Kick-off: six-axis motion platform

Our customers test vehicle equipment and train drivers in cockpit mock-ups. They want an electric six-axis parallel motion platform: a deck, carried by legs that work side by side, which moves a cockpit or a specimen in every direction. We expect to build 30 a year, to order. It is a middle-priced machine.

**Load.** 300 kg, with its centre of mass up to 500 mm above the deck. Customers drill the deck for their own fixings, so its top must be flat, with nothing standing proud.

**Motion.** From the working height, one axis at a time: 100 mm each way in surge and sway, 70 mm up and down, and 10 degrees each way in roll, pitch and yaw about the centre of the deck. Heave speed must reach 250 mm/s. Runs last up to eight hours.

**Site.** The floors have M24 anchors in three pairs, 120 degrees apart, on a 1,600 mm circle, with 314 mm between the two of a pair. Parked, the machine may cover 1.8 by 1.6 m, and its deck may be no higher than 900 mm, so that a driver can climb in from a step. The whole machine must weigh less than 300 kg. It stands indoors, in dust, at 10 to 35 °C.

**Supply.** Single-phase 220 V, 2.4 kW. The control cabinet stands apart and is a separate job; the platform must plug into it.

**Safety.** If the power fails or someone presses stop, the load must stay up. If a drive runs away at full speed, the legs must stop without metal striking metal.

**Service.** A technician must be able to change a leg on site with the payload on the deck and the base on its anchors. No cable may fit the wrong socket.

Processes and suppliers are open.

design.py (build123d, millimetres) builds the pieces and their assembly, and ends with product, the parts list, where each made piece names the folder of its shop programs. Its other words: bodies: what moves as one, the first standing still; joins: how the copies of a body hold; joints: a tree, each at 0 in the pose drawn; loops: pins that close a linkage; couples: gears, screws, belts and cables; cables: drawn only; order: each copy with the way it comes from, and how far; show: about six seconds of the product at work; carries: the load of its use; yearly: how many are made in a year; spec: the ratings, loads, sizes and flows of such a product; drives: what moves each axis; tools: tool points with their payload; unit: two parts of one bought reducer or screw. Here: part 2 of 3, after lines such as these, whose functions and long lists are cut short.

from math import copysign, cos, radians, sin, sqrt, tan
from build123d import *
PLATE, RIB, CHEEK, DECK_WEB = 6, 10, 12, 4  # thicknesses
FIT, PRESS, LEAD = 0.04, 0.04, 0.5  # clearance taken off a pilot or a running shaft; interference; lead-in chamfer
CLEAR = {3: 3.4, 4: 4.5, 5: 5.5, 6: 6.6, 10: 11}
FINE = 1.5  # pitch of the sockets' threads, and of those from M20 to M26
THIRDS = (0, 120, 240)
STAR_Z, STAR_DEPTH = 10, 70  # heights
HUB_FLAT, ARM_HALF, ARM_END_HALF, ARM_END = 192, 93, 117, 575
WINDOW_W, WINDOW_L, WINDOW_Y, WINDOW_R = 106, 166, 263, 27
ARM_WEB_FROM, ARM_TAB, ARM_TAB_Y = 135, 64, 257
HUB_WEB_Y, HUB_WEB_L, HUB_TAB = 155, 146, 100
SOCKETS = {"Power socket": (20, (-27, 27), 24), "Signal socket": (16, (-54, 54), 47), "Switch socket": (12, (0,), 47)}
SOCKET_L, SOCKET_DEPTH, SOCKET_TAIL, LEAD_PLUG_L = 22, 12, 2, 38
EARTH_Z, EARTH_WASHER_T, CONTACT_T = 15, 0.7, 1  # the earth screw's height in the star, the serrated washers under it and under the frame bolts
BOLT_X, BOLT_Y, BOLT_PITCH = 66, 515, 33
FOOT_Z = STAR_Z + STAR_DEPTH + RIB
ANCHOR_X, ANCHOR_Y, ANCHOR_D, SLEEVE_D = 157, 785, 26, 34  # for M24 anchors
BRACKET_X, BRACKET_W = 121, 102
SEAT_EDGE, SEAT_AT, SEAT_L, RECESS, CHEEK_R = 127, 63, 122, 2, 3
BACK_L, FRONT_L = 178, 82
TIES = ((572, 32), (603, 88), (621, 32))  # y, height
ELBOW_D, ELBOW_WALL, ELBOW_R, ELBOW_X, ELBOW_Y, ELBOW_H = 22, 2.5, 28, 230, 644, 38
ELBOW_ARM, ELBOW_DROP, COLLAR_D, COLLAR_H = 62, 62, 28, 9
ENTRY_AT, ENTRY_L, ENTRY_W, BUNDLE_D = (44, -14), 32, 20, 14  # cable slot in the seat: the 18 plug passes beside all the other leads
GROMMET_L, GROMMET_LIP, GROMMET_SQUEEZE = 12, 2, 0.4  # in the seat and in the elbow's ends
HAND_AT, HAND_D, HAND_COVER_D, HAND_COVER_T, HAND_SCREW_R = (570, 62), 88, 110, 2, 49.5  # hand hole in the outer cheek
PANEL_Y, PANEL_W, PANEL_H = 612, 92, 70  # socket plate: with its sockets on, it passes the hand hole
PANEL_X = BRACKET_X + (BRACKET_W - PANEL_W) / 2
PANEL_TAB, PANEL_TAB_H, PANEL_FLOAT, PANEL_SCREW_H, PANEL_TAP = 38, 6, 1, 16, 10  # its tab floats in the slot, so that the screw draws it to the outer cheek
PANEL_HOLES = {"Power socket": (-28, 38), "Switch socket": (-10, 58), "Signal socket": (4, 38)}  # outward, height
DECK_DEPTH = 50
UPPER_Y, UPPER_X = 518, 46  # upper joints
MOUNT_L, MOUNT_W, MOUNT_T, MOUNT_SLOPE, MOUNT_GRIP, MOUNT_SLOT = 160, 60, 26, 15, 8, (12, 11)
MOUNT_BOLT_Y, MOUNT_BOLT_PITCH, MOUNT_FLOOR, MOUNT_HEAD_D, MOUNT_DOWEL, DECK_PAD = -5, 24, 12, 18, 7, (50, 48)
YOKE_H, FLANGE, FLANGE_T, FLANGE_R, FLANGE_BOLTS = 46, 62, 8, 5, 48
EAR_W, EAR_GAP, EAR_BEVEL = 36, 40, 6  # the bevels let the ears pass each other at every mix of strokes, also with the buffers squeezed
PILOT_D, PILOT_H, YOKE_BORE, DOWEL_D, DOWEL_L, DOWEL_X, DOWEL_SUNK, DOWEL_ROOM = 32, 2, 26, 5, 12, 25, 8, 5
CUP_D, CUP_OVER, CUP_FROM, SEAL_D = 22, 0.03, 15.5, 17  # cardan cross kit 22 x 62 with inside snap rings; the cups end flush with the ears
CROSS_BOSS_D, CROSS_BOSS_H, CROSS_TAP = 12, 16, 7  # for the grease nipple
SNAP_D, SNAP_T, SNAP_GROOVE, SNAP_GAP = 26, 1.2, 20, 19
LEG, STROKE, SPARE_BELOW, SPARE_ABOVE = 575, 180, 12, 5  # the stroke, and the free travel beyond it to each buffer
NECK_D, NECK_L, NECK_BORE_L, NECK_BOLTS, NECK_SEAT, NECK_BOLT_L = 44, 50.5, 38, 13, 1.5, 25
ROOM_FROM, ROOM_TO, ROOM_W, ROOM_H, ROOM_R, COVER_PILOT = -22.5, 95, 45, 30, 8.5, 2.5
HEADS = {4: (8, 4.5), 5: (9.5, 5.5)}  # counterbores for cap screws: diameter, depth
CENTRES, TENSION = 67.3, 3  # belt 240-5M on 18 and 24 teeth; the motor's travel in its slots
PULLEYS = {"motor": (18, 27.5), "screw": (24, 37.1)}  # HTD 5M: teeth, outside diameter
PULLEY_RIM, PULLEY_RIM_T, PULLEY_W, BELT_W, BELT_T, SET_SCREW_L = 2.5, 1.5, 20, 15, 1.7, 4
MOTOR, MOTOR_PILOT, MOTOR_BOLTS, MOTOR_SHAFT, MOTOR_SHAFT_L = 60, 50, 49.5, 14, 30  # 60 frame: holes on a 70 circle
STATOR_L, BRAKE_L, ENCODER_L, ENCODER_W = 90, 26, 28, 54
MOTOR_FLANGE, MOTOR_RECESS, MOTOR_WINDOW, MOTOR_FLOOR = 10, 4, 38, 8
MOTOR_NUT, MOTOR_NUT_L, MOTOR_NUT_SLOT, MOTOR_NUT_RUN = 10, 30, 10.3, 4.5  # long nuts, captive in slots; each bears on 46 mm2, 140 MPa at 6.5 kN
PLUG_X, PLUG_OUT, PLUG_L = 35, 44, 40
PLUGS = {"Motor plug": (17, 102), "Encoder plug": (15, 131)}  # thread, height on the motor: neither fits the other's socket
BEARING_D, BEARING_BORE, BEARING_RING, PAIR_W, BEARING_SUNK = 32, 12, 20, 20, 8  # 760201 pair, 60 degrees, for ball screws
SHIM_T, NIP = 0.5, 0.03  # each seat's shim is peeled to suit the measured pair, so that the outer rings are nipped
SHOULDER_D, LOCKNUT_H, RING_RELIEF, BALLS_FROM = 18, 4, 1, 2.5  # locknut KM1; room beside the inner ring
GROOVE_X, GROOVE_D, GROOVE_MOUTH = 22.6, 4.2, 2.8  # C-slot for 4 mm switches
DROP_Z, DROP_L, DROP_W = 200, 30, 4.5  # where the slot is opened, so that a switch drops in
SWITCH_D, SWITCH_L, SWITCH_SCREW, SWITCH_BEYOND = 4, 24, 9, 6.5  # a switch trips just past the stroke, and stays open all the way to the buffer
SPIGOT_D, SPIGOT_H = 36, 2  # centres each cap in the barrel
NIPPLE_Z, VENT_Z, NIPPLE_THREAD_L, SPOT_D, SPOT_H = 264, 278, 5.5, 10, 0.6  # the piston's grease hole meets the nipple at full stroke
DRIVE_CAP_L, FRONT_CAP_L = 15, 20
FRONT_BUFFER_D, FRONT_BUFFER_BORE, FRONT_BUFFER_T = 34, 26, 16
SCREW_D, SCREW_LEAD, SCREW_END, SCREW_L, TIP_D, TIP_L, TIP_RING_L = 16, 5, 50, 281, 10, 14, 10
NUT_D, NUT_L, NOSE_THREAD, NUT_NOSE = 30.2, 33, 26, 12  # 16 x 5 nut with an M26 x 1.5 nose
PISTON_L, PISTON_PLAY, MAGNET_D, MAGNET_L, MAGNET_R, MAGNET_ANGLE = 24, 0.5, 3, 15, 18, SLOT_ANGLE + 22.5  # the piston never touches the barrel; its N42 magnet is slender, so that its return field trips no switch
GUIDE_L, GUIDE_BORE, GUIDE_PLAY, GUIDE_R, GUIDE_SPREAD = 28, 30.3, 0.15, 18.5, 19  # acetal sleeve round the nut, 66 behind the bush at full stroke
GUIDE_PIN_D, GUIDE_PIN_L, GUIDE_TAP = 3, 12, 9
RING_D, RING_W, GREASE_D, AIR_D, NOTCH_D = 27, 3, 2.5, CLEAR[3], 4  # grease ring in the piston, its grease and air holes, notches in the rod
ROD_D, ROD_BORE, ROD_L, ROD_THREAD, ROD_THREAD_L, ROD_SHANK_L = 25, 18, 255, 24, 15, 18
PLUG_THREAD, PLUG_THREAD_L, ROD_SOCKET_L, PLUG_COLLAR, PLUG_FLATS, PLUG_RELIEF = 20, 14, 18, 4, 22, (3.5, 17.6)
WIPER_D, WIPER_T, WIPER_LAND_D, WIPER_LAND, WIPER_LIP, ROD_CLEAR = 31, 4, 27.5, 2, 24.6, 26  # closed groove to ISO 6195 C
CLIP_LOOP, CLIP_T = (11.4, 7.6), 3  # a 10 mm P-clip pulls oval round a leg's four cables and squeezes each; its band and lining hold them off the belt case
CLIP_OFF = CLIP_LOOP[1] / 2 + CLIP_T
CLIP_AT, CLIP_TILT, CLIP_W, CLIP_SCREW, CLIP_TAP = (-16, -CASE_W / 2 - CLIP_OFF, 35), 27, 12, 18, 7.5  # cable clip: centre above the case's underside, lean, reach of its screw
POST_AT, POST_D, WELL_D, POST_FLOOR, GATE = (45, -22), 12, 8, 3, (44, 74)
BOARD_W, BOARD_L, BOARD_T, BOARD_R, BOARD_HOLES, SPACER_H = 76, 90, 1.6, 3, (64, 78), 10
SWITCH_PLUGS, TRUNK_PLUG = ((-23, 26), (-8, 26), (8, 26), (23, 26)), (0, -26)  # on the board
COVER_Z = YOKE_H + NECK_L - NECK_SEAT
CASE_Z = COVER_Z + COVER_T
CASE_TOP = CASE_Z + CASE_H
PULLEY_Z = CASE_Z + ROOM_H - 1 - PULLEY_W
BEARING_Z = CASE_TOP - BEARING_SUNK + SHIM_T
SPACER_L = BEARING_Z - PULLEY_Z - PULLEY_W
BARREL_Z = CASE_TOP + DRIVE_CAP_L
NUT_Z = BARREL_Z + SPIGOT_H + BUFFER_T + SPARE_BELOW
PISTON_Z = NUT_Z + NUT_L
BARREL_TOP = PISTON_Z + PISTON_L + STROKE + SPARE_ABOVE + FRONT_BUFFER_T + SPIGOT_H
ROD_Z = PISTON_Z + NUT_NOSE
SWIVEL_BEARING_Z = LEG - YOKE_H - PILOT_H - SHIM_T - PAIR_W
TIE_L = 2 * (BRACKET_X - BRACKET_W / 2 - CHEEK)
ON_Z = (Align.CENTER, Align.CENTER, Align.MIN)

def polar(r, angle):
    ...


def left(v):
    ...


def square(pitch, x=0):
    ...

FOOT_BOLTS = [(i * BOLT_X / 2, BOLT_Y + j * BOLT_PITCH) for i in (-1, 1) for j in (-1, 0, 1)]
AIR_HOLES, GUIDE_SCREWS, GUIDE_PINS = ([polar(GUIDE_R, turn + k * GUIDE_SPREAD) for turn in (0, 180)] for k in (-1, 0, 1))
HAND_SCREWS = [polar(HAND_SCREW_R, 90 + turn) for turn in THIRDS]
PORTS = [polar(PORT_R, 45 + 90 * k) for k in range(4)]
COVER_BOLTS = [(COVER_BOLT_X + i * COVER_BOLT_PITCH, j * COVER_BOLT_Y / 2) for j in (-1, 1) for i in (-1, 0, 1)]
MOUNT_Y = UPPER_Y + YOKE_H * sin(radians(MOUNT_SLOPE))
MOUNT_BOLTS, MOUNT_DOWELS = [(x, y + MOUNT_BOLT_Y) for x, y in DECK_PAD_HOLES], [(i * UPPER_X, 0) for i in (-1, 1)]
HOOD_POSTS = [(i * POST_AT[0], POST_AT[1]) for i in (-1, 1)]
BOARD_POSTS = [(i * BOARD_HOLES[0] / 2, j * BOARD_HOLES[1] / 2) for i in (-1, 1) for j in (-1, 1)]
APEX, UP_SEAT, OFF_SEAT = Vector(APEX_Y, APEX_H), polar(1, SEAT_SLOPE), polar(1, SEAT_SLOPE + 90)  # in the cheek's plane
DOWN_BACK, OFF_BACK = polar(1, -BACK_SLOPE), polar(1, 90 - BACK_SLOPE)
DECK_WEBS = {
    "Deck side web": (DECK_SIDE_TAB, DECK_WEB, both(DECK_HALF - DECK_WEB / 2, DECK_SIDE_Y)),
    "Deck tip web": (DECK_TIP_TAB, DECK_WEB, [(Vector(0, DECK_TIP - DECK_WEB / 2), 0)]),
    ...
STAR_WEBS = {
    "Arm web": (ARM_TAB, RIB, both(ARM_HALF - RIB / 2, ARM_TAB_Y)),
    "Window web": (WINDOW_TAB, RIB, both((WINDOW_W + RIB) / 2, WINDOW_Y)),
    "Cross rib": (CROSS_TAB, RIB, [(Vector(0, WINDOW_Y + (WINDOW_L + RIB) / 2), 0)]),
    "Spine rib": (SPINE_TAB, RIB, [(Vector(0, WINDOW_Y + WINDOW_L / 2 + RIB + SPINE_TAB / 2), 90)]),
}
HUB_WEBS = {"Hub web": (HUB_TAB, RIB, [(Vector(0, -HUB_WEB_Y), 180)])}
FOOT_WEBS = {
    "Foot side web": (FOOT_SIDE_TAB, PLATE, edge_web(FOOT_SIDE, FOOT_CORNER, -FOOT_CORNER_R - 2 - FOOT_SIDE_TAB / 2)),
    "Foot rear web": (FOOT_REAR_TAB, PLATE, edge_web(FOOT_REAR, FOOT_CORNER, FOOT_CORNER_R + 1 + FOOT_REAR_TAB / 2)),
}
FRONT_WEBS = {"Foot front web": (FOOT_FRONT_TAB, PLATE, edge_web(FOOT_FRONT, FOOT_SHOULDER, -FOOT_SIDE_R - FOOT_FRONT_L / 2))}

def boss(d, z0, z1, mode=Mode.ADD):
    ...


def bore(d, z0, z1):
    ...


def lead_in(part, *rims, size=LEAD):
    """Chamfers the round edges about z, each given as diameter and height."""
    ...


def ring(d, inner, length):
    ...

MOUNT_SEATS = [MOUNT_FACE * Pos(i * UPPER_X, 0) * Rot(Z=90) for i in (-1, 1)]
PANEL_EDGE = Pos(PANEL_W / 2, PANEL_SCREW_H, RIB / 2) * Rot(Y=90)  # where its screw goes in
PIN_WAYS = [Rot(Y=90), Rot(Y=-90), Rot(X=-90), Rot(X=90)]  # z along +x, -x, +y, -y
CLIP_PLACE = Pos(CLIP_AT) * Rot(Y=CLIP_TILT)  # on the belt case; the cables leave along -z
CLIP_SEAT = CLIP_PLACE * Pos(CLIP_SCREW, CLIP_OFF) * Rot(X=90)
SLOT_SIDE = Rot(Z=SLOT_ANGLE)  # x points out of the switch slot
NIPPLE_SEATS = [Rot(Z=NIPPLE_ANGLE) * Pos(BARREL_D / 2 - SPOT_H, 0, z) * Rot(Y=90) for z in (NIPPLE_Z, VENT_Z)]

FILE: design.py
def make_junction_board():
    with BuildPart() as part:
        with BuildSketch():
            RectangleRounded(BOARD_W, BOARD_L, BOARD_R)
            with Locations(*BOARD_POSTS):
                Circle(1.6, mode=Mode.SUBTRACT)
        extrude(amount=BOARD_T)
    return part.part


# ------------------------------------------------------------------ bought units
def motor_section(width, flute):
    with BuildSketch() as plan:
        RectangleRounded(width, width, 3)
        with Locations(*square(width - 4)):
            Circle(flute, mode=Mode.SUBTRACT)
    return plan.sketch


def motor_socket(plug, start, face):
    """The socket for a plug on a square pad, on the outer face of a motor part that begins at start."""
    d, z = PLUGS[plug]
    with Locations(Pos(0, 0, z - start) * Rot(Y=90)):
        with Locations((0, 0, face - 1)):
            Box(21, 21, PLUG_X - face + 1, align=ON_Z)
        boss(d, PLUG_X, PLUG_X + 8)


def make_motor():
    section = motor_section(MOTOR, 9.5)
    with BuildPart() as part:
        with BuildSketch():
            RectangleRounded(MOTOR, MOTOR, 4)
        extrude(amount=MOTOR_FLANGE)
        extrude(section, STATOR_L)
        boss(MOTOR_PILOT, -3, 0)
        bore(MOTOR_SHAFT + FIT, -3, STATOR_L)
        bore(37, 16, STATOR_L)  # the stator's bore
        with Locations(*square(MOTOR_BOLTS)):
            bore(CLEAR[5], 0, MOTOR_FLANGE)
    return part.part


def make_motor_brake():
    section = motor_section(MOTOR - 3, 8)
    with BuildPart() as part:
        extrude(section, BRAKE_L)
        motor_socket("Motor plug", STATOR_L, (MOTOR - 3) / 2)
        bore(MOTOR_SHAFT + FIT, 0, BRAKE_L)
        bore(46, 8.8, 13.2)  # room for the friction disc
    return part.part


def make_motor_encoder():
    section = motor_section(ENCODER_W, 7)
    with BuildPart() as part:
        extrude(section, ENCODER_L)
        chamfer(part.edges().group_by(Axis.Z)[-1], 1)
        motor_socket("Encoder plug", STATOR_L + BRAKE_L, ENCODER_W / 2)
        bore(40, 0, ENCODER_L - 4)  # room for the code disc
    return part.part


KEYS = {"screw": (4, 14, 2.5, BEARING_BORE), "motor": (5, 16, 3, MOTOR_SHAFT)}  # DIN 6885: width, length, depth in the shaft, shaft
KEY_Z = PULLEY_Z + PULLEY_W / 2 + 1


def key_shape(which, tight=0):
    """A parallel key; with tight, the seat that grips it."""
    width, length, sunk, shaft = KEYS[which]
    with BuildPart() as part:
        with BuildSketch(Plane.YZ.offset(shaft / 2 - sunk)):
            SlotOverall(length - tight, width - tight, rotation=90)
        extrude(amount=width)
    return part.part


def make_screw_key():
    return key_shape("screw")


def make_motor_key():
    return key_shape("motor")


def make_motor_rotor():
    key, brake = key_shape("motor", PRESS), STATOR_L + 9
    with BuildPart() as part:
        boss(MOTOR_SHAFT, -MOTOR_SHAFT_L, STATOR_L + BRAKE_L + 12)
        lead_in(part, (MOTOR_SHAFT, -MOTOR_SHAFT_L))
        boss(36, 20, STATOR_L - 4)
        boss(44, brake, brake + 4)
        boss(32, STATOR_L + BRAKE_L + 10, STATOR_L + BRAKE_L + 12)
        with Locations((0, 0, KEY_Z - CASE_TOP)):
            add(key, mode=Mode.SUBTRACT)
    return part.part


def angled_plug(name):
    """It mates along x, and its cable leaves toward -y."""
    d = PLUGS[name][0]
    with BuildPart() as part:
        with BuildLine():
            FilletPolyline((0, 0), (PLUG_OUT, 0), (PLUG_OUT, 14 - PLUG_L), radius=12)
        with BuildSketch(Plane.YZ):
            Circle(d / 2 - 0.5)
        sweep()
        with Locations(Rot(Y=90)):
            boss(d + 3, 0, 14)
            bore(d, 0, 9)
        with Locations(Pos(PLUG_OUT, 0) * Rot(X=90)):
            boss(d + 1, PLUG_L - 14, PLUG_L - 6)
            boss(d - 4, PLUG_L - 6, PLUG_L)
    return part.part


def make_motor_plug():
    return angled_plug("Motor plug")


def make_encoder_plug():
    return angled_plug("Encoder plug")


def pulley(which):
    """Each pulley has one flange, on opposite sides, so that the belt slips on."""
    (width, _, sunk, shaft), (teeth, d) = KEYS[which], PULLEYS[which]
    with BuildPart() as part:
        with BuildSketch():
            Circle(d / 2)
            with PolarLocations(d / 2 - 0.5, teeth):
                Circle(1.65, mode=Mode.SUBTRACT)
        extrude(amount=PULLEY_W)
        with Locations((0, 0, PULLEY_W - PULLEY_RIM_T if which == "motor" else 0)):
            boss(d + 2 * PULLEY_RIM, 0, PULLEY_RIM_T)
        bore(shaft, 0, PULLEY_W)
        Box(shaft / 2 - sunk + width + 0.3, width, PULLEY_W, align=(Align.MIN, Align.CENTER, Align.MIN), mode=Mode.SUBTRACT)
        if which == "motor":
            with Locations(Pos(0, 0, PULLEY_W / 2) * Rot(X=-90)):
                bore(4, 0, d / 2)
    return part.part


def make_screw_pulley():
    return pulley("screw")


def make_motor_pulley():
    return pulley("motor")


def make_belt():  # teeth on the straight runs only
    """The origin is on the screw's axis."""
    large, small = PULLEYS["screw"][1] / 2, PULLEYS["motor"][1] / 2
    normal = Vector((large - small) / CENTRES, sqrt(1 - ((large - small) / CENTRES) ** 2))
    with BuildPart() as part:
        with BuildSketch():
            for grown, mode in ((BELT_T, Mode.ADD), (0, Mode.SUBTRACT)):
                a, b = normal * (large + grown), Vector(CENTRES, 0) + normal * (small + grown)
                with BuildLine():
                    Line(a, b)
                    ThreePointArc(b, (CENTRES + small + grown, 0), (b.X, -b.Y))
                    Line((b.X, -b.Y), (a.X, -a.Y))
                    ThreePointArc((a.X, -a.Y), (-large - grown, 0), a)
                make_face(mode=mode)
            teeth = [(a + b) / 2 + (b - a).normalized() * 5 * k - normal * 0.5 for k in range(-4, 5)]
            with Locations(*[(at.X, j * at.Y) for at in teeth for j in (-1, 1)]):
                Circle(1.5)
        extrude(amount=BELT_W)
    return part.part


def make_ball_screw():  # z = 0 is the bearing shoulder; the ball track is left plain
    key, clip = key_shape("screw", PRESS), SCREW_L + TIP_RING_L + 0.2
    with BuildPart() as part:
        boss(BEARING_BORE, -SCREW_END, 0)
        boss(SCREW_D, 0, SCREW_L)
        boss(TIP_D, SCREW_L, clip)
        boss(8, clip, clip + 1.05)
        boss(TIP_D, clip + 1.05, SCREW_L + TIP_L)
        lead_in(part, (BEARING_BORE, -SCREW_END), (TIP_D, SCREW_L + TIP_L))
        with Locations((0, 0, KEY_Z - BEARING_Z - PAIR_W)):
            add(key, mode=Mode.SUBTRACT)
    return part.part


def make_ball_nut():
    with BuildPart() as part:
        boss(NUT_D, 0, NUT_L)
        boss(NOSE_THREAD, NUT_L, NUT_L + NUT_NOSE)
        bore(SCREW_D + FIT, 0, NUT_L + NUT_NOSE)
        lead_in(part, (NUT_D, 0), (NOSE_THREAD, NUT_L + NUT_NOSE))
    return part.part


def make_inner_rings():
    with BuildPart() as part:
        boss(BEARING_RING, 0, PAIR_W)
        boss(YOKE_BORE, BALLS_FROM, PAIR_W - BALLS_FROM)
        bore(BEARING_BORE, 0, PAIR_W)
        lead_in(part, (BEARING_BORE, 0), (BEARING_BORE, PAIR_W), size=0.3)
    return part.part


def make_outer_rings():  # with the seals, which lie below their faces
    with BuildPart() as part:
        boss(BEARING_D, 0, PAIR_W)
        bore(BEARING_RING + 1, 0, PAIR_W)
        bore(YOKE_BORE + FIT, BALLS_FROM - FIT / 2, PAIR_W - BALLS_FROM + FIT / 2)
        bore(YOKE_BORE, 0, 0.3)
        bore(YOKE_BORE, PAIR_W - 0.3, PAIR_W)
        lead_in(part, (BEARING_D, 0), (BEARING_D, PAIR_W), size=0.3)
    return part.part


def make_locknut():  # KM1, bearing on z = 0
    with BuildPart() as part:
        Cone(8.5, 11, 1.4, align=ON_Z)
        boss(22, 1.4, LOCKNUT_H)
        bore(BEARING_BORE, 0, LOCKNUT_H)
        with PolarLocations(11, 4):
            Box(4, 3, LOCKNUT_H, align=ON_Z, mode=Mode.SUBTRACT)
    return part.part


def make_shim():
    return ring(BEARING_D - 0.2, YOKE_BORE, SHIM_T)


def make_wiper():  # an inner lip keeps the grease in and an outer one scrapes the rod; both are drawn free
    tip = WIPER_T + WIPER_LAND
    with BuildPart() as part:
        boss(WIPER_D + PRESS, 0, WIPER_T)
        boss(WIPER_LAND_D - 0.5, WIPER_T, tip)
        bore(WIPER_LIP, 0, tip)
        bore(ROD_D + 0.5, 1, tip - 1)
    return part.part


def make_limit_switch():  # lead leaving at the side
    with BuildPart() as part:
        boss(SWITCH_D, -SWITCH_L / 2, SWITCH_L / 2)
        with Locations((0, 0, -SWITCH_L / 2)):
            Box(7, GROOVE_MOUTH - 0.2, 8, align=(Align.MIN, Align.CENTER, Align.MIN))
        with Locations(Pos(0, 0, SWITCH_SCREW) * Rot(Y=90)):
            bore(2, -SWITCH_D, SWITCH_D)
    return part.part


def hexagon(across, z0, z1, mode=Mode.ADD):
    plan = Face(Wire.make_polygon([polar(across / sqrt(3), 60 * k) + Vector(0, 0, z0) for k in range(6)]))
    extrude(plan, z1 - z0, dir=(0, 0, 1), mode=mode)


def make_grease_nipple():
    with BuildPart() as part:
        boss(5, -NIPPLE_THREAD_L, 6)
        hexagon(7, 0, 3)
        with Locations((0, 0, 7.5)):
            Sphere(3.2)
    return part.part


def make_vent():
    with BuildPart() as part:
        boss(5, -NIPPLE_THREAD_L, 6)
        hexagon(7, 0, 3)
    return part.part


def make_cable_clip():
    with BuildPart() as part:
        with BuildSketch():
            SlotOverall(CLIP_LOOP[0] + 2 * CLIP_T, 2 * CLIP_OFF)
            with Locations((0, CLIP_OFF)):
                Rectangle(CLIP_SCREW + 6, 2, align=(Align.MIN, Align.MAX))
            SlotOverall(*CLIP_LOOP, mode=Mode.SUBTRACT)
        extrude(amount=CLIP_W / 2, both=True)
        with Locations(Pos(CLIP_SCREW, CLIP_OFF) * Rot(X=90)):
            bore(CLEAR[4], 0, 2)
    return part.part


def make_grommet():  # drawn free: the elbow squeezes it
    free = ELBOW_D - 2 * ELBOW_WALL + GROMMET_SQUEEZE
    with BuildPart() as part:
        boss(free, -GROMMET_L, 0)
        lead_in(part, (free, -GROMMET_L), size=2 * LEAD)
        boss(ELBOW_D, 0, GROMMET_LIP)
        bore(BUNDLE_D, -GROMMET_L, GROMMET_LIP)
    return part.part


def make_cable_entry():  # slit, so that it goes round cables with their plugs on; its four gripping holes are drawn as one
    with BuildPart() as part:
        with BuildSketch():
            SlotOverall(ENTRY_L + GROMMET_SQUEEZE, ENTRY_W + GROMMET_SQUEEZE, rotation=90)
        extrude(amount=-GROMMET_L)
        chamfer(part.edges().group_by(Axis.Z)[0], 2 * LEAD)
        with BuildSketch():
            SlotOverall(ENTRY_L + 2 * GROMMET_LIP, ENTRY_W + 2 * GROMMET_LIP, rotation=90)
        extrude(amount=GROMMET_LIP)
        bore(BUNDLE_D, -GROMMET_L, GROMMET_LIP)
    return part.part


def make_motor_nut():
    with BuildPart() as part:
        hexagon(MOTOR_NUT, -MOTOR_NUT_L, 0)
        bore(5, -MOTOR_NUT_L, 0)
    return part.part


def panel_socket(name):
    d = SOCKETS[name][0]
    with BuildPart() as part:
        boss(d, -RIB - SOCKET_TAIL, 0)
        hexagon(d + 3, 0, 4)
        boss(d + 2, 4, SOCKET_L)
        bore(d - 2, SOCKET_L - SOCKET_DEPTH, SOCKET_L)
        with Locations((0, d / 2 - 1, SOCKET_L - SOCKET_DEPTH)):
            Box(2, 2, SOCKET_DEPTH, align=ON_Z)  # key
    return part.part


def make_power_socket():
    return panel_socket("Power socket")


def make_signal_socket():
    return panel_socket("Signal socket")


def make_switch_socket():
    return panel_socket("Switch socket")


def lead_plug(socket):
    """The straight plug at the bracket's end of a leg's cable; it passes the seat's cable slot. z = 0 is its nose."""
    d = SOCKETS[socket][0] - 2
    with BuildPart() as part:
        boss(d, 0, LEAD_PLUG_L)
        lead_in(part, (d, 0), (d, LEAD_PLUG_L))
        with Locations((0, d / 2)):
            Box(2.2, 2.2, SOCKET_DEPTH + 1, align=ON_Z, mode=Mode.SUBTRACT)  # keyway
    return part.part


def make_power_plug():
    return lead_plug("Power socket")


def make_signal_plug():
    return lead_plug("Signal socket")


def make_switch_plug():
    return lead_plug("Switch socket")


def make_board_spacer():
    with BuildPart() as part:
        hexagon(5.5, 0, SPACER_H)
        boss(3, -5, 0)
        bore(3, SPACER_H - 7, SPACER_H)
    return part.part


def cap_screw(d, length):
    head, key = {3: (5.5, 2.5), 4: (7, 3), 5: (8.5, 4), 6: (10, 5), 10: (16, 8)}[d]
    with BuildPart() as part:
        boss(d, -length, 0)
        boss(head, 0, d)
        lead_in(part, (d, -length), (head, d), size=d / 10)
        hexagon(key, 0.45 * d, d, Mode.SUBTRACT)
    return part.part


def button_screw(d, length):
    head, height, key = {4: (7.6, 2.2, 2.5), 5: (9.5, 2.75, 3)}[d]
    rim = 0.15 * d
    with BuildPart() as part:
        boss(d, -length, 0)
        boss(head, 0, rim)
        with Locations((0, 0, rim)):
            Cone(head / 2, 0.45 * d, height - rim, align=ON_Z)
        lead_in(part, (d, -length), size=d / 10)
        hexagon(key, 0.4 * height, height, Mode.SUBTRACT)
    return part.part


def set_screw(d, length):
    with BuildPart() as part:
        boss(d, -length, 0)
        lead_in(part, (d, -length), size=0.12 * d)
        hexagon(d / 2, -d / 2, 0, Mode.SUBTRACT)
    return part.part


def make_lock_nut_m6():
    with BuildPart() as part:
        hexagon(10, 0, 5.2)
        boss(9.4, 5.2, 7)
        bore(6, 0, 7)
    return part.part


def dowel(d, length):
    with BuildPart() as part:
        boss(d, 0, length)
        lead_in(part, (d, 0), (d, length), size=d / 10)
    return part.part


def make_magnet():
    with BuildPart() as part:
        boss(MAGNET_D, 0, MAGNET_L)
    return part.part


def make_e_clip():
    with BuildPart() as part:
        boss(16, 0, 1)
        bore(8, 0, 1)
        Box(8, 7, 1, align=(Align.MIN, Align.CENTER, Align.MIN), mode=Mode.SUBTRACT)
    return part.part


# ------------------------------------------------------------------ places, in the order of assembly
# Medium threadlocker goes on every screw in metal that has no serrated washer or nylon nut, on the bearing locknuts, and on the fine threads of nut, piston, rod and plug.
# The fixed harness, from the hub to the brackets and the boards, is drawn in with bare ends while the base stands on trestles, and doesn't flex in use.
# A leg's own cables come with both plugs on and are changed from above, through the hand hole. The steps leave the cables out
PLACES, BODIES, JOINS = {}, {"base": []}, []
UP, DOWN, FLIP = (0, 0, 1), (0, 0, -1), Rot(X=180)


def point(frame, *at):
    return (frame * Pos(*at)).position


def way(frame, *along):
    return (point(frame, *along) - frame.position).normalized()


def copy(piece, place, body):
    PLACES.setdefault(piece, []).append(place)
    name = f"{piece}-{len(PLACES[piece])}"
    BODIES.setdefault(body, []).append(name)
    return name


def join(how, one, *others):
    JOINS.extend([one, other, how] for other in others)


class Bench:
    """A sub-assembly in the making: every piece that is put on it becomes a copy and a step."""

    def __init__(self, name, frame, body):
        self.name, self.frame, self.body, self.steps = name, frame, body, []

    def step(self, names, side=None, travel=0, **more):
        move = {"from": way(self.frame, *side), "travel": travel} if side else {}
        self.steps.append({"put": names, **move, **more})
        return names

    def put(self, piece, place=Location(), side=None, travel=0, body=None, **more):
        return self.step([copy(piece, self.frame * place, body or self.body)], side, travel, **more)[0]

    def put_all(self, piece, places, side, travel, body=None):
        return self.step([copy(piece, self.frame * place, body or self.body) for place in places], side, travel)

    def put_unit(self, parts, side=None, travel=0):
        return self.step([copy(piece, self.frame * place, body) for piece, place, body in parts], side, travel)

    def drive(self, piece, seat, points, travel, body=None):
        """Screws or pins that go in along the z of their seat."""
        return self.put_all(piece, [seat * Pos(at) for at in points], tuple(way(seat, *UP)), travel, body)

    def reach_in(self, piece, seat, points, back, body=None):
        """Screws or nuts that are brought in from the side, one by one, before they go in along the z of their seat. A joint that leans over them is swung aside for the driver."""
        for at in points:
            frame = self.frame * seat
            self.put(piece, seat * Pos(at), body=body, path=[way(frame, *UP) * back, way(frame, *at, 0) * 120])

    def take(self, other, side=None, travel=0, **more):
        self.steps.append({"group": other.name, "steps": other.steps})
        self.step(["@" + other.name], side, travel, **more)

    def stand(self, webs, z, turns=(0,)):
        """Stands the webs of a table in their slots, one by one."""
        return [self.put(name, Rot(Z=turn) * Pos(at.X, at.Y, z) * Rot(Z=angle) * Rot(X=90) * Pos(0, 0, -thick / 2), UP, 100)
                for name, (_, thick, copies) in webs.items() for turn in turns for at, angle in copies]

    def frame_of(self, place):
        return self.frame.inverse() * place


def in_foot(x, at):
    """A point of the cheek's plane, that far from the arm's middle."""
    return Vector(x, at.X, FOOT_Z + at.Y)


def tilted(at):
    return Vector(0, at.X, at.Y)


FEET = [Rot(Z=180 + turn) for turn in THIRDS]
SEAT_MIDDLE = APEX - UP_SEAT * SEAT_AT - OFF_SEAT * RECESS


class Leg:
    """The frames of one leg. Side 1 lies at +x of its foot, side -1 at -x."""

    def __init__(self, number, foot, side):
        self.number, self.foot, self.side = number, foot, side
        self.seat = foot * Plane(in_foot(side * BRACKET_X, SEAT_MIDDLE), tilted(UP_SEAT) * -side, tilted(OFF_SEAT)).location
        self.fixed_yoke = self.seat * Pos(0, 0, YOKE_H) * FLIP
        self.lower = self.fixed_yoke.position
        self.elbow = Pos(side * ELBOW_X, ELBOW_Y, FOOT_Z + ELBOW_H) * Rot(Z=90 - 90 * side)  # on the foot
        self.hand_hole = Plane((side * (BRACKET_X + BRACKET_W / 2 + CHEEK), HAND_AT[0], FOOT_Z + HAND_AT[1]), (0, side, 0), (side, 0, 0)).location  # on the foot
        self.panel = Pos(side * PANEL_X, PANEL_Y, FOOT_Z) * Rot(Z=90 - 90 * side) * Rot(X=90) * Pos(0, 0, -RIB / 2)  # on the foot
        self.sockets = {name: Pos(side * (PANEL_X + x), PANEL_Y - RIB / 2, FOOT_Z + h) * Rot(X=90) for name, (x, h) in PANEL_HOLES.items()}  # on the foot
        self.arm = foot * Rot(Z=-60 * side)
        plan = point(self.arm, -side * UPPER_X, UPPER_Y, self.lower.Z)
        self.upper = plan + Vector(0, 0, sqrt(LEG**2 - (plan - self.lower).length ** 2))
        self.along = (self.upper - self.lower) / LEG
        self.pivot = way(self.seat, 1, 0, 0)
        self.frame = Plane(self.lower, self.along.cross(self.pivot).normalized(), self.along).location
        self.mount = self.arm * Pos(0, MOUNT_Y, self.upper.Z + YOKE_H * cos(radians(MOUNT_SLOPE)) + MOUNT_T)
        self.deck_yoke = self.mount * MOUNT_SEATS[side < 0] * Pos(0, 0, YOKE_H) * FLIP
        self.upper_pivot = way(self.deck_yoke, 1, 0, 0)
        self.rod_yoke = Plane(self.upper, self.upper_pivot.cross(self.along).normalized(), -self.along).location
        self.lower_cross, self.barrel, self.rod, self.fork, self.upper_cross, self.screw, self.rotor = (
            f"{link} {number}" for link in ("lower cross", "barrel", "rod", "fork", "upper cross", "screw", "rotor"))
        self.copies = {}


LEGS = [Leg(2 * k + j + 1, foot, side) for k, foot in enumerate(FEET) for j, side in enumerate((1, -1))]
DECK_Z = LEGS[0].mount.position.Z


def star():
    """MIG welds: fillets along the webs before the lid goes on, then plug welds at the tabs. All cut edges are broken before painting."""
    bench, lid = Bench("star", FEET[0], "base"), Bench("star top", FEET[0], "base")
    under_top = STAR_Z + STAR_DEPTH - PLATE
    bottom = bench.put("Star bottom", Pos(0, 0, STAR_Z))
    webs = bench.stand(STAR_WEBS | HUB_WEBS, STAR_Z, THIRDS)
    top = lid.put("Star top", Pos(0, 0, under_top))
    pads = lid.put_all("Arm pad", [Rot(Z=turn) * Pos(0, BOLT_Y, under_top - CHEEK) for turn in THIRDS], DOWN, 40)
    bench.take(lid, UP, 100)
    join("weld", bottom, *webs)
    join("weld", top, *webs, *pads)
    return bench


def foot(k):
    """MIG welds throughout; the two brackets are welded to their tie rods first."""
    bench, pair = Bench(f"foot {k + 1}", FEET[k], "base"), Bench(f"brackets {k + 1}", FEET[k], "base")
    sole = bench.put("Foot sole")
    sleeves = bench.put_all("Anchor sleeve", [Pos(i * ANCHOR_X, ANCHOR_Y, PLATE) for i in (1, -1)], UP, 100)
    webs = bench.stand(FOOT_WEBS | FRONT_WEBS, 0)
    plate = bench.put("Foot plate", Pos(0, 0, FOOT_Z - RIB), UP, 40)
    collars = bench.put_all("Elbow collar", [Pos(i * ELBOW_X, ELBOW_Y, FOOT_Z) for i in (1, -1)], UP, 30)
    join("weld", sole, *sleeves, *webs)
    join("weld", plate, *webs, *collars)

    def cheek_at(x):
        return Plane((x - CHEEK / 2, 0, FOOT_Z), (0, 1, 0), (1, 0, 0)).location

    inner = [pair.put("Inner cheek", cheek_at((TIE_L + CHEEK) / 2))]
    ties = pair.put_all("Tie rod", [Pos(0, y, FOOT_Z + h) * Rot(Y=90) for y, h in TIES], (-1, 0, 0), 40)
    inner.append(pair.put("Inner cheek", cheek_at(-(TIE_L + CHEEK) / 2), (-1, 0, 0), 40))
    elbows = []
    for leg, near, collar in zip(LEGS[2 * k:], inner, collars):
        x, out = leg.side * BRACKET_X, (leg.side, 0, 0)
        back_at = APEX - OFF_BACK * (RECESS + PLATE) + DOWN_BACK * (RECESS + CHEEK + 1.5 + BACK_L / 2)
        front_at = SEAT_MIDDLE - UP_SEAT * (SEAT_L / 2 - PLATE) - OFF_SEAT * (CHEEK + FRONT_L / 2)
        walls = [pair.put("Seat", pair.frame_of(leg.seat), out, 40),
                 pair.put("Bracket back", Plane(in_foot(x, back_at), tilted(DOWN_BACK), tilted(OFF_BACK)).location, out, 120),
                 pair.put("Bracket front", Plane(in_foot(x, front_at), tilted(OFF_SEAT), -tilted(UP_SEAT)).location, out, 120)]
        leg.copies["seat"] = walls[0]
        far = pair.put("Outer cheek", cheek_at(x + leg.side * (BRACKET_W + CHEEK) / 2), out, 40)
        elbow = pair.put("Elbow", leg.elbow, out, 60)
        elbows.append(elbow)
        join("weld", near, *ties, *walls, plate)
        join("weld", far, *walls, elbow, plate)
        join("weld", collar, elbow)
    bench.take(pair, UP, ELBOW_DROP)

    # After painting, a grommet goes into each end of the elbows, the upper ones through the hand holes, the lower ones from under the foot.
    for leg, elbow in zip(LEGS[2 * k:], elbows):
        inward = way(leg.foot, -leg.side, 0, 0)
        upper, lower = leg.elbow * Pos(-ELBOW_ARM, 0) * Rot(Y=-90), leg.elbow * Pos(0, 0, -ELBOW_DROP) * FLIP
        to_hole = point(leg.foot, 0, HAND_AT[0] - ELBOW_Y, HAND_AT[1] - ELBOW_H)
        join("press", elbow, bench.put("Grommet", upper, path=[inward * (GROMMET_L + 3), to_hole, -inward * BRACKET_W]),
             bench.put("Grommet", lower, path=[Vector(DOWN) * 20, inward * (ELBOW_X - BRACKET_X / 2), Vector(DOWN) * FOOT_Z]))
    return bench


def socket_plate(bench, leg):
    """The sockets are screwed into the loose plate first, so that no wired socket is ever turned. The harness's bare ends are led out of the hand hole,
    crimped, latched into the sockets and tested there; the plate then goes in, and the spare length is drawn back into the foot."""
    panel = Bench(f"socket plate {leg.number}", leg.foot, "base")
    panel.put("Socket plate", leg.panel)
    for name, seat in leg.sockets.items():
        panel.drive(name, seat, [(0, 0)], 30)
    lift, forward = HAND_AT[1] - (PANEL_H - PANEL_TAB_H) / 2, PANEL_Y - RIB / 2 - HAND_AT[0]
    bench.take(panel, path=[Vector(UP) * (PANEL_TAB_H + 2), point(leg.foot, 0, -forward, lift - PANEL_TAB_H - 2), way(leg.foot, leg.side, 0, 0) * 2 * BRACKET_W])
    bench.drive("Plate screw", leg.foot * leg.panel * PANEL_EDGE * Pos(0, 0, CHEEK), [(0, 0)], 30)

def universal_joint(piece, cross_body, first, second, outward):
    """Built on a press, and bolted in as a whole. first and second are the frame and body of each yoke; the nipple faces the second and points outward.
    The cross is tilted into the empty eyes; the cups are pressed in until their rings snap in behind the ears, and come out again when the cross is pushed across."""
    bench, toward = Bench(f"joint {len(PLACES.get('Cross', [])) + 1}", Location(), cross_body), way(second[0], *UP)
    cross = Plane(first[0].position, outward, toward - outward * toward.dot(outward)).location
    *yokes, _, _ = bench.put_unit([(piece, *first), (piece, *second), ("Cross", cross, cross_body), ("Joint nipple", cross * Pos(0, 0, CROSS_BOSS_H), cross_body)])
    for ears, (frame, body), (other, _) in zip(yokes, (first, second), (second, first)):
        for side, turn in zip((1, -1), PIN_WAYS):
            # On the press the yokes stand square; as they are drawn, one cup has to come in over the other yoke's flange.
            out, flange = way(frame * turn, *UP), way(other, *UP)
            onward = out - flange * max(out.dot(flange), 0)
            cup = bench.put("Needle cup", frame * turn, body=body, path=[out * (FLANGE / 2 - CUP_FROM - LEAD), onward.normalized() * 60])
            ring_at = frame * Plane((side * (EAR_GAP / 2 - SNAP_T), 0, 0), DOWN, (side, 0, 0)).location
            join("press", ears, cup)
            join("snap", cup, bench.put("Snap ring", ring_at, body=body, path=[way(frame, *UP) * 20, way(frame, 0, 1, 0) * 80]))
        join("press", ears, bench.put("Dowel", frame * Pos(DOWEL_X, 0, YOKE_H - DOWEL_SUNK), way(frame, *UP), 20, body))
    return bench


def bearing_pair(bench, z, inner_body, outer_body, side, travel):
    return bench.put_unit([("Inner rings", Pos(0, 0, z), inner_body), ("Outer rings", Pos(0, 0, z), outer_body)], side, travel)


def cylinder(leg):
    n, names = leg.number, leg.copies
    bench, case_end = Bench(f"leg {n}", leg.frame, leg.barrel), Bench(f"drive cap {n}", leg.frame, leg.barrel)
    shoulder, head_h = BEARING_Z + PAIR_W, HEADS[4][1]

    # Screw, nut, piston, guide and rod
    names["screw"], names["nut"] = bench.put_unit([("Ball screw", Pos(0, 0, shoulder), leg.screw), ("Ball nut", Pos(0, 0, NUT_Z), leg.rod)])
    piston = bench.put("Piston", Pos(0, 0, PISTON_Z), UP, 220, leg.rod)
    join("glue", piston, bench.put("Magnet", Pos(polar(MAGNET_R, MAGNET_ANGLE)) * Pos(0, 0, PISTON_Z), DOWN, 40, leg.rod))
    join("press", piston, *bench.drive("Guide dowel", Pos(0, 0, PISTON_Z + GUIDE_PIN_L / 2) * Rot(Y=180), [left(at) for at in GUIDE_PINS], 50, leg.rod))
    bench.put("Guide sleeve", Pos(0, 0, PISTON_Z - GUIDE_L), DOWN, 110, leg.rod)
    bench.drive("Guide screw", Pos(0, 0, PISTON_Z - GUIDE_L) * FLIP, GUIDE_SCREWS, 50, leg.rod)
    bench.put("Tip ring", Pos(0, 0, shoulder + SCREW_L), UP, 30, leg.screw)
    bench.put("Tip clip", Pos(0, 0, shoulder + SCREW_L + TIP_RING_L + 0.2), (-1, 0, 0), 20, leg.screw)
    bench.put("Rod", Pos(0, 0, ROD_Z), UP, 210, leg.rod)

    # Drive cap, thrust bearings, barrel and belt case
    join("glue", case_end.put("Drive cap", Pos(0, 0, CASE_TOP)), case_end.put("Buffer", Pos(0, 0, BARREL_Z + SPIGOT_H), UP, 10))
    bench.take(case_end, DOWN, 80)
    bearing_pair(bench, BEARING_Z, leg.screw, leg.barrel, DOWN, 70)
    bench.put("Shim", Pos(0, 0, BEARING_Z - SHIM_T), DOWN, 50)
    bench.put("Pulley spacer", Pos(0, 0, BEARING_Z - SPACER_L), DOWN, 50, leg.screw)
    join("press", names["screw"], bench.put("Screw key", Pos(0, 0, KEY_Z), (1, 0, 0), 30, leg.screw))
    bench.put("Barrel", Pos(0, 0, BARREL_Z), UP, 300)
    for piece, seat in zip(("Grease nipple", "Vent"), NIPPLE_SEATS):
        bench.drive(piece, Pos(0, 0, BARREL_Z) * seat, [(0, 0)], 15)
    bench.put("Belt case", Pos(0, 0, CASE_Z), DOWN, 60)
    bench.drive("Cap screw", Pos(0, 0, CASE_Z + ROOM_H + head_h) * FLIP, PORTS, 80)

    # Front cap
    head = Bench(f"front cap {n}", leg.frame, leg.barrel)
    front = head.put("Front cap", Pos(0, 0, BARREL_TOP + FRONT_CAP_L) * FLIP)
    join("press", front, head.put("Rod bush", Pos(0, 0, BARREL_TOP - SPIGOT_H), DOWN, 30))
    join("snap", front, head.put("Wiper", Pos(0, 0, BARREL_TOP + FRONT_CAP_L - WIPER_LAND - WIPER_T), UP, 15))
    join("glue", front, head.put("Front buffer", Pos(0, 0, BARREL_TOP - SPIGOT_H - FRONT_BUFFER_T), DOWN, 10))
    bench.take(head, UP, 50)
    bench.drive("Cap screw", Pos(0, 0, BARREL_TOP + FRONT_CAP_L - head_h), PORTS, 50)

    # Belt drive
    servo = Bench(f"motor {n}", leg.frame * Pos(CENTRES, 0, 0), leg.barrel)
    names["stator"], names["rotor"], _, _ = servo.put_unit([
        ("Motor", Pos(0, 0, CASE_TOP), leg.barrel), ("Motor rotor", Pos(0, 0, CASE_TOP), leg.rotor),
        ("Motor brake", Pos(0, 0, CASE_TOP + STATOR_L), leg.barrel), ("Motor encoder", Pos(0, 0, CASE_TOP + STATOR_L + BRAKE_L), leg.barrel)])
    join("press", names["rotor"], servo.put("Motor key", Pos(0, 0, KEY_Z), (1, 0, 0), 40, leg.rotor))
    names["motor pulley"] = servo.put("Motor pulley", Pos(0, 0, PULLEY_Z), DOWN, 30, leg.rotor)
    servo.drive("Pulley set screw", Pos(0, MOTOR_SHAFT / 2 + SET_SCREW_L, PULLEY_Z + PULLEY_W / 2) * Rot(X=-90), [(0, 0)], 25, leg.rotor)
    bench.take(servo, UP, 40)
    names["belt"] = bench.put("Belt", Pos(0, 0, PULLEY_Z + (PULLEY_W - BELT_W) / 2), DOWN, 40)
    names["screw pulley"] = bench.put("Screw pulley", Pos(0, 0, PULLEY_Z), DOWN, 40, leg.screw)
    bench.put("Locknut", Pos(0, 0, PULLEY_Z) * FLIP, DOWN, 20, leg.screw)
    bench.put_all("Motor nut", [Pos(*at, CASE_TOP - MOTOR_FLOOR) for at in square(MOTOR_BOLTS, CENTRES)], DOWN, 40)
    bench.drive("Motor screw", Pos(0, 0, CASE_TOP + MOTOR_FLANGE), square(MOTOR_BOLTS, CENTRES), 160)
    bench.put("Belt cover", Pos(0, 0, COVER_Z), DOWN, 20)
    bench.drive("Case screw", Pos(0, 0, COVER_Z + HEADS[5][1]) * FLIP, COVER_BOLTS, 30)

    # Neck and lower joint
    bench.put("Neck", Pos(0, 0, YOKE_H), DOWN, 20)
    bench.drive("Neck screw", Pos(0, 0, YOKE_H + NECK_BORE_L) * FLIP, square(NECK_BOLTS), 60)
    bench.take(universal_joint("Yoke", leg.lower_cross, (leg.fixed_yoke, "base"), (leg.frame, leg.barrel), leg.pivot * -leg.side), DOWN, 30)
    bench.reach_in("Neck bolt", Pos(0, 0, YOKE_H - FLANGE_T) * FLIP, square(FLANGE_BOLTS), NECK_BOLT_L)
    bench.reach_in("Neck nut", Pos(0, 0, YOKE_H + FLANGE_T), square(FLANGE_BOLTS), 12)

    # Swivel in the rod's end, and upper joint
    bench.put("Rod plug", Pos(0, 0, ROD_Z + ROD_L), UP, 30, leg.rod)
    swivel = bench.frame_of(leg.rod_yoke) * Pos(0, 0, YOKE_H)
    bench.put("Swivel housing", swivel, UP, 40, leg.fork)
    bearing_pair(bench, SWIVEL_BEARING_Z, leg.rod, leg.fork, UP, 30)
    bench.put("Locknut", Pos(0, 0, SWIVEL_BEARING_Z + PAIR_W), UP, 15, leg.rod)
    bench.put("Shim", Pos(0, 0, SWIVEL_BEARING_Z + PAIR_W), UP, 15, leg.fork)
    bench.take(universal_joint("Upper yoke", leg.upper_cross, (leg.deck_yoke, "deck"), (leg.rod_yoke, leg.fork), -leg.upper_pivot), UP, 30)
    bench.reach_in("Yoke screw", swivel * Pos(0, 0, FLANGE_T), square(FLANGE_BOLTS), 40, leg.fork)

    # Limit switches, plugs and the cable clip
    names["switches"] = [PISTON_Z + MAGNET_L / 2 + run for run in (-SWITCH_BEYOND, STROKE + SWITCH_BEYOND)]
    for z in names["switches"]:
        in_slot = SLOT_SIDE * Pos(GROOVE_X + (GROOVE_D - SWITCH_D) / 2, 0, z)  # against the slot's lips
        bench.put("Limit switch", in_slot, path=[leg.along * (BARREL_Z + DROP_Z - z), way(leg.frame * SLOT_SIDE, 1, 0, 0) * 20])
        bench.drive("Switch screw", in_slot * Pos(SWITCH_D / 2 - 0.15, 0, SWITCH_SCREW) * Rot(Y=90), [(0, 0)], 15)
    for piece, (_, z) in PLUGS.items():
        bench.put(piece, Pos(CENTRES + PLUG_X, 0, CASE_TOP + z), (1, 0, 0), 20)
    bench.put("Cable clip", Pos(0, 0, CASE_Z) * CLIP_PLACE, (0, -1, 0), 20)
    bench.drive("Small screw", Pos(0, 0, CASE_Z) * CLIP_SEAT * Pos(0, 0, 2), [(0, 0)], 25)
    return bench


def plug_in(bench, leg):
    """A leg's three plugs go down through the seat and into their sockets; the cable entry and the cover then close the bracket."""
    foot_way = lambda *along: way(leg.foot, *along)
    for name, seat in leg.sockets.items():
        bench.put(name.replace("socket", "plug"), leg.foot * seat * Pos(0, 0, SOCKET_L - SOCKET_DEPTH),
                  path=[foot_way(0, -1, 0) * (SOCKET_DEPTH + 2), foot_way(leg.side, 0, 0) * 2 * BRACKET_W])
    join("press", leg.copies["seat"], *bench.drive("Cable entry", leg.seat, [ENTRY_AT], 25))
    bench.drive("Hand cover", leg.foot * leg.hand_hole, [(0, 0)], 20)
    bench.drive("Cover screw", leg.foot * leg.hand_hole * Pos(0, 0, HAND_COVER_T), HAND_SCREWS, 20)


def deck():
    """MIG welds as on the star; the plug welds in the top are ground level before painting."""
    bench = Bench("deck", Pos(0, 0, DECK_Z), "deck")
    lower = bench.put("Deck bottom")
    pads = bench.put_all("Deck pad", [Rot(Z=turn) * Pos(0, MOUNT_Y + MOUNT_BOLT_Y, PLATE) for turn in THIRDS], UP, 30)
    webs = bench.stand(DECK_WEBS, 0, THIRDS)
    upper = bench.put("Deck top", Pos(0, 0, DECK_DEPTH - PLATE), UP, 30)
    join("weld", lower, *pads, *webs)
    join("weld", upper, *webs)
    return bench


def tie_legs(bench, pair):
    """An upper mount comes down on the yokes of two neighbouring legs, which are propped."""
    mount = Bench(f"mount {pair[0].number}", pair[0].mount, "deck")
    join("press", mount.put("Upper mount"), *mount.put_all("Dowel", [Pos(*at, -MOUNT_DOWEL) for at in MOUNT_DOWELS], UP, 20))
    bench.take(mount, tuple(way(pair[0].deck_yoke, *UP)), 40)
    for leg in pair:
        bench.drive("Yoke screw", leg.deck_yoke * Pos(0, 0, YOKE_H + MOUNT_GRIP), square(FLANGE_BOLTS), 60, "deck")


def frame_bolts(bench, seat, points, travel, body=None):
    """Serrated washers lock these bolts and bite through the paint, which bonds the frames that they join."""
    bench.drive("Contact washer", seat, points, travel, body)
    bench.drive("Frame bolt", seat * Pos(0, 0, CONTACT_T), points, travel, body)


def platform():
    bench = Bench("platform", Location(), "base")
    bench.take(star())
    floor = STAR_Z + PLATE
    for k, arm in enumerate(FEET):
        bench.take(foot(k), tuple(way(arm, 0, 1, 0)), 200)
        frame_bolts(bench, arm * Pos(0, 0, FOOT_Z), FOOT_BOLTS, 50)
        for leg in LEGS[2 * k:2 * k + 2]:
            socket_plate(bench, leg)
        panel = arm * Pos(0, -HUB_WEB_Y - RIB / 2, STAR_Z) * Rot(X=90)
        for piece, (_, places, z) in SOCKETS.items():
            bench.drive(piece, panel, [(x, z) for x in places], 60)
        bench.drive("Earth washer", panel, [(0, EARTH_Z)], 50)
        bench.drive("Earth screw", panel * Pos(0, 0, EARTH_WASHER_T), [(0, EARTH_Z)], 50)
        well = arm * Pos(0, WINDOW_Y, floor)
        bench.drive("Board spacer", well, BOARD_POSTS, 80)
        bench.put("Junction board", well * Pos(0, 0, SPACER_H), UP, 80)
        bench.drive("Board screw", well * Pos(0, 0, SPACER_H + BOARD_T), BOARD_POSTS, 80)
        bench.put("Hood", well, UP, 80)
        bench.drive("Small screw", well * Pos(0, 0, POST_FLOOR), HOOD_POSTS, 80)
    for leg in LEGS:
        bench.take(cylinder(leg), tuple(way(leg.seat, *UP)), 40)
        bench.reach_in("Seat screw", leg.seat * Pos(0, 0, FLANGE_T), square(FLANGE_BOLTS), 21)
        plug_in(bench, leg)
    pairs = [(leg, LEGS[leg.number - 2]) for leg in LEGS[::2]]
    for pair in pairs:
        tie_legs(bench, pair)
    bench.take(deck(), UP, 60)
    for leg, _ in pairs:
        frame_bolts(bench, leg.mount * Pos(0, 0, -MOUNT_FLOOR) * Rot(Y=180), MOUNT_BOLTS, 120, "deck")
    return bench


ORDER = platform().steps


# ------------------------------------------------------------------ motion
def leg_joints(leg):
    swings = {"lower roll": [-20, 29], "lower pitch": sorted([-22 * leg.side, 13 * leg.side]), "upper pitch": [-15, 23], "upper roll": [-30, 17]}  # over every mix of strokes

    def hinge(name, on, moves, at, axis):
        return {"name": f"{name} {leg.number}", "type": "hinge", "on": on, "moves": moves, "at": at, "axis": axis} | ({"range": swings[name]} if name in swings else {})

    joints = [hinge("lower roll", "base", leg.lower_cross, leg.lower, leg.pivot),
              hinge("lower pitch", leg.lower_cross, leg.barrel, leg.lower, way(leg.frame, 1, 0, 0)),
              hinge("leg", leg.barrel, leg.rod, point(leg.frame, 0, 0, BARREL_TOP), leg.along) | {"type": "slide", "range": [0, STROKE]},
              hinge("swivel", leg.rod, leg.fork, point(leg.frame, 0, 0, SWIVEL_BEARING_Z + PAIR_W / 2), leg.along),
              hinge("upper pitch", leg.fork, leg.upper_cross, leg.upper, way(leg.rod_yoke, 1, 0, 0)),
              hinge("screw", leg.barrel, leg.screw, point(leg.frame, 0, 0, BEARING_Z + PAIR_W / 2), leg.along),
              hinge("motor", leg.barrel, leg.rotor, point(leg.frame, CENTRES, 0, CASE_TOP), leg.along)]
    return joints + [hinge("upper roll", leg.upper_cross, "deck", leg.upper, leg.upper_pivot)] * (leg.number == 1)


WORK_LIFT = 111.7  # from parked to the working height


def pose(x=0, y=0, z=0, roll=0, pitch=0, yaw=0):
    """The six strokes that move the deck so far from its working position."""
    centre = Vector(0, 0, LEGS[0].upper.Z)
    move = Pos(centre + Vector(x, y, z + WORK_LIFT)) * Rot(roll, pitch, yaw)
    return {f"leg {leg.number}": round((point(move, *(leg.upper - centre)) - leg.lower).length - LEG, 1) for leg in LEGS}


# ------------------------------------------------------------------ cables
# Power and encoder cable: diameter, loop behind the plug, run into the clip, place in the bundle, height in the foot, place in the arm, last turn in the hub
MOTOR_CABLES = ((7, 40, 36, -3.2, 38, -4, 88), (5, 26, 12, 3.6, 27, 5, 104))
IN_CLIP = {"Power socket": (-2.5, 0), "Signal socket": (3.5, 0), "Switch socket": (1.2, 3)}  # where the clip packs each cable; one switch lead lies on each side
SWITCH_LEAD, BEND = 2.5, 3.3  # a switch lead's diameter; the radius of a fixed bend, in diameters
BOARD_TOP, LEAD_Z = STAR_Z + PLATE + SPACER_H + BOARD_T, 48  # where the leads end, and their height through the hood
BELLY = {1: 47, -1: 32}  # how far the bundle bows between clip and seat on each side: slack for every mix of strokes, at a radius of 50 or more
BRACKET_TURN, BRACKET_TURN_H = 535, 80  # where the leads turn toward their plugs inside the bracket
SERVICE_LOOP = (690, 750)  # the harness's bight in the foot: 140 of spare length, which lets the socket plate out of the bracket


def run(body, frame, corners, radius):
    """A cable's points along straight runs with round bends; a corner may give its own radius as a fourth number."""
    spots = [Vector(c[:3]) for c in corners]
    ways = [(b - a).normalized() for a, b in zip(spots, spots[1:])]
    marks = [(spots[0], ways[0])]
    for corner, spot, before, after in zip(corners[1:], spots[1:], ways, ways[1:]):
        reach = (corner[3] if len(corner) > 3 else radius) * tan(radians(before.get_angle(after) / 2))
        marks += [(spot - before * reach, before), (spot + after * reach, after)]
    marks.append((spots[-1], ways[-1]))
    return [[body, point(frame, *at), way(frame, *along)] for at, along in marks]


def cable(d, through):
    return {"d": d, "finish": "black rubber", "through": through}


def to_plug(leg, socket, across, inward, radius):
    """From the seat to a plug in the bracket; across and inward place the lead in the bundle."""
    entry = leg.foot.inverse() * leg.seat * Pos(ENTRY_AT) * Rot(Z=90) * Pos(across, inward)
    x, y, z = point(leg.sockets[socket], inward / 3, 0, SOCKET_L - SOCKET_DEPTH + LEAD_PLUG_L)
    if leg.side > 0:
        turns = [tuple(point(entry, 0, 0, -CHEEK - radius / 2)), (x, BRACKET_TURN - 4, z)]
    else:  # this entry lies above the plugs
        turns = [tuple(point(entry, 0, 0, -CHEEK - radius)), (x, BRACKET_TURN, FOOT_Z + BRACKET_TURN_H), (x, BRACKET_TURN, z)]
    return run("base", leg.foot, [tuple(point(entry, 0, 0, GROMMET_LIP)), *turns, (x, y, z)], radius)


def to_arm(leg, d, socket, across, inward, height, *onward):
    """The fixed harness, from the back of a socket in the bracket through elbow and foot into the arm."""
    s, start = leg.side, point(leg.sockets[socket], inward / 3, 0, -RIB - SOCKET_TAIL)
    y, z, x = ELBOW_Y - across, FOOT_Z + ELBOW_H + inward * s, s * (ELBOW_X + inward * s)
    step_down = [(s * (ELBOW_X - ELBOW_ARM - 14), y, z)] * bool(inward)
    bight = [(x, SERVICE_LOOP[0], height), (s * onward[0][0], SERVICE_LOOP[1], height)]
    corners = [tuple(start), (start.X, y, start.Z), *step_down, (x, y, z, ELBOW_R + inward * s), (x, y, height), *bight, *[(s * c[0], *c[1:]) for c in onward]]
    return cable(d, run("base", leg.foot, corners, BEND * d))


def to_socket(x, height, turn_y):
    """The last bends of a lead that ends in the hub web next to its arm, x from that web's middle."""
    def on_web(y, z):
        at = Vector(-x, y).rotate(Axis.Z, -60)
        return at.X, at.Y, z

    return on_web(turn_y, height), on_web(HUB_WEB_Y - RIB / 2 - SOCKET_TAIL, height)


def lead(leg, d, corners, run_in, socket, across, inward):
    """One of a leg's own cables: along the leg into the clip, in a free bow past the joint, and through the seat to its plug."""
    x, y = IN_CLIP[socket]
    clip, radius = Pos(0, 0, CASE_Z) * CLIP_PLACE * Pos(x, copysign(y, inward)), BEND * d
    on_leg = run(leg.barrel, leg.frame, [*corners, tuple(point(clip, 0, 0, run_in)), tuple(point(clip, 0, 0, -CLIP_W / 2))], radius)
    in_bracket = to_plug(leg, socket, across, inward, radius)
    start, end = on_leg[-1][1], in_bracket[0][1]
    chord = (end - start).normalized()
    return cable(d, on_leg + [[leg.barrel, (start + end) / 2 + way(leg.frame, 0, 1, 0).cross(chord) * BELLY[leg.side], chord]] + in_bracket)


def leg_cables(leg):
    cables, lane, plug_x = [], (ARM_HALF + WINDOW_W / 2) / 2, CENTRES + PLUG_X + PLUG_OUT
    for (d, loop, run_in, across, height, aside, turn_y), (_, z), (socket, (_, places, socket_z)) in zip(MOTOR_CABLES, PLUGS.values(), SOCKETS.items()):
        corners, level = [(plug_x, -PLUG_L, CASE_TOP + z), (plug_x, -PLUG_L - loop, CASE_TOP + z)], STAR_Z + socket_z
        onward = [(lane + aside, ARM_END - 40, height), (lane + aside, WINDOW_Y - WINDOW_L / 2, level), *to_socket(places[-1], level, turn_y)]
        cables += [lead(leg, d, corners, run_in, socket, across, 0), to_arm(leg, d, socket, across, 0, height, *onward)]
    near, out = leg.copies["switches"][0], GROOVE_X + 5
    for z, inward, (plug_at, plug_y) in zip(leg.copies["switches"], (4.8, -4.8), SWITCH_PLUGS[2:]):
        # The far switch's lead lies in the slot, and steps aside at the near switch.
        in_slot = [(out, 0, z - 18), (GROOVE_X, 0, z - 36), (GROOVE_X, 0, near + 52), (out, 0, near + 34), (out + 6, 0, near + 16), (out + 6, 0, near - 10)]
        corners = [tuple(point(SLOT_SIDE, *at)) for at in [(out, 0, z - SWITCH_L / 2), *(in_slot if z > near else [(out, 0, z - 22)])]]
        high, gate = LEAD_Z + inward / 2, WINDOW_Y + GATE[1]
        onward = [(lane - 10, gate + lane - 10 - GATE[0], high), (plug_at, gate + plug_at - GATE[0], high),
                  (plug_at, WINDOW_Y + plug_y, high), (plug_at, WINDOW_Y + plug_y, BOARD_TOP)]
        cables += [lead(leg, SWITCH_LEAD, corners, 14, "Switch socket", 1.6, inward), to_arm(leg, SWITCH_LEAD, "Switch socket", 1.6, inward, high, *onward)]
    return cables


def trunk_cable(arm):
    x, y = TRUNK_PLUG[0], WINDOW_Y + TRUNK_PLUG[1]
    corners = [(x, y, BOARD_TOP), (x, y, LEAD_Z), (x, ARM_WEB_FROM, LEAD_Z), *to_socket(0, STAR_Z + SOCKETS["Switch socket"][2], 70)]
    return cable(5, run("base", arm, corners, BEND * 5))


# ------------------------------------------------------------------ parts list
GREEN, PALE, STEEL = "#45622f paint", "#a0c08e paint", "mild steel S235"


def made(material, finish, *names, **more):
    return {name: {"folder": name.lower().replace(" ", "_"), "material": material, "finish": finish, **more} for name in names}


def thread(male, d, pitch, start, end):
    return {"male": male, "d": d, "pitch": pitch, "from": start, "to": end}


def on_axis(male, d, pitch, z0, z1):
    return thread(male, d, pitch, [0, 0, z0], [0, 0, z1])


def unit(name, material, finish, grams, *threads):
    return {"bought": name, "material": material, "finish": finish, "grams": grams} | ({"threads": list(threads)} if threads else {})


def motor_thread(plug, start):
    d, z = PLUGS[plug]
    return thread(True, d, 1, [PLUG_X, 0, z - start], [PLUG_X + 8, 0, z - start])


def connector(name, rating, grams):
    """A panel socket and the plug that fits it."""
    d = SOCKETS[name][0]
    return {name: unit(f"keyed panel socket M{d} x 1.5 with crimp contacts that latch in from behind, {rating}", "brass", "nickel", grams, on_axis(True, d, FINE, -RIB - SOCKET_TAIL, 0),
                       on_axis(False, d - 2, 1, SOCKET_L - SOCKET_DEPTH, SOCKET_L)),
            name.replace("socket", "plug"): unit(f"keyed cable plug with coupling screw M{d - 2} x 1, {rating}", "brass", "nickel", grams - 10, on_axis(True, d - 2, 1, 0, SOCKET_DEPTH))}


SERVO = "AC servo motor 60 frame 220 V 400 W 1.27 N m 3000 rpm, 5000 at most, with thermal protector, 24 V brake of 1.5 N m and multi-turn absolute encoder, both sockets coded for its leg"
BALL_SCREW = "rolled ball screw 16 x 5 with cylindrical nut and machined ends"
PAIR = "matched pair of 60 degree ball screw support bearings 760201 DB 12 x 32 x 20, sealed, Ca 11.6 kN"
CROSS = "hardened cardan cross 22 x 62 with angled grease nipple"
SCREWS = {"Frame bolt": (10, 30), "Seat screw": (6, 20), "Yoke screw": (6, 16), "Neck bolt": (6, NECK_BOLT_L), "Earth screw": (6, 12), "Cap screw": (4, 30),
          "Motor screw": (5, 25), "Neck screw": (5, 20), "Case screw": (5, 16), "Small screw": (4, 8), "Guide screw": (3, 35), "Board screw": (3, 6)}
BUTTON_SCREWS = {"Cover screw": (4, 8), "Plate screw": (5, 20)}
PIECES = {
    **made(STEEL, GREEN, "Deck top", "Deck bottom", "Deck pad", *DECK_WEBS, "Star top", "Star bottom", "Arm web", "Window web", "Hub web", "Arm pad", "Foot plate", "Foot sole",
           *FOOT_WEBS, *FRONT_WEBS, "Anchor sleeve", "Inner cheek", "Outer cheek", "Seat", "Bracket front", "Hand cover"),
    **made(STEEL, "zinc steel", "Socket plate"),
    **made("structural steel S355", GREEN, "Upper mount"),
    **made(STEEL, PALE, "Bracket back"),
    **made(STEEL, "#e10000 paint", "Cross rib", "Spine rib"),
    **made(STEEL, "black paint", "Tie rod", "Elbow collar"),
    **made("stainless steel 304", "black paint", "Elbow"),
    **made("steel C45", "blackened steel", "Yoke", "Upper yoke", "Neck", "Swivel housing", "Pulley spacer"),
    **made("aluminium 6061-T6", "white paint", "Belt case", "Belt cover"),
    **made("aluminium 6061-T6", "#141416 anodised", "Drive cap", "Front cap"),
    **made("aluminium 6063-T6", "#141416 anodised", "Barrel"),
    **made("phosphor bronze", "bronze", "Rod bush"),
    **made("aluminium 6061-T6", "aluminium", "Piston", threads=[on_axis(False, NOSE_THREAD, FINE, 0, NUT_NOSE - RING_W / 2), on_axis(False, ROD_THREAD, FINE, NUT_NOSE + RING_W / 2, PISTON_L)]),
    **made("steel C45", "chrome", "Rod", threads=[on_axis(True, ROD_THREAD, FINE, 0, ROD_THREAD_L), on_axis(False, PLUG_THREAD, FINE, ROD_L - ROD_SOCKET_L, ROD_L)]),
    **made("alloy steel 42CrMo4", "blackened steel", "Rod plug", threads=[on_axis(True, PLUG_THREAD, FINE, -PLUG_THREAD_L, -PLUG_RELIEF[0])]),
    **made("acetal (POM)", "white plastic", "Tip ring", "Guide sleeve"),
    **made("TPU", "black rubber", "Buffer", "Front buffer"),
    **made("PA12", "#222222 plastic", "Hood"),
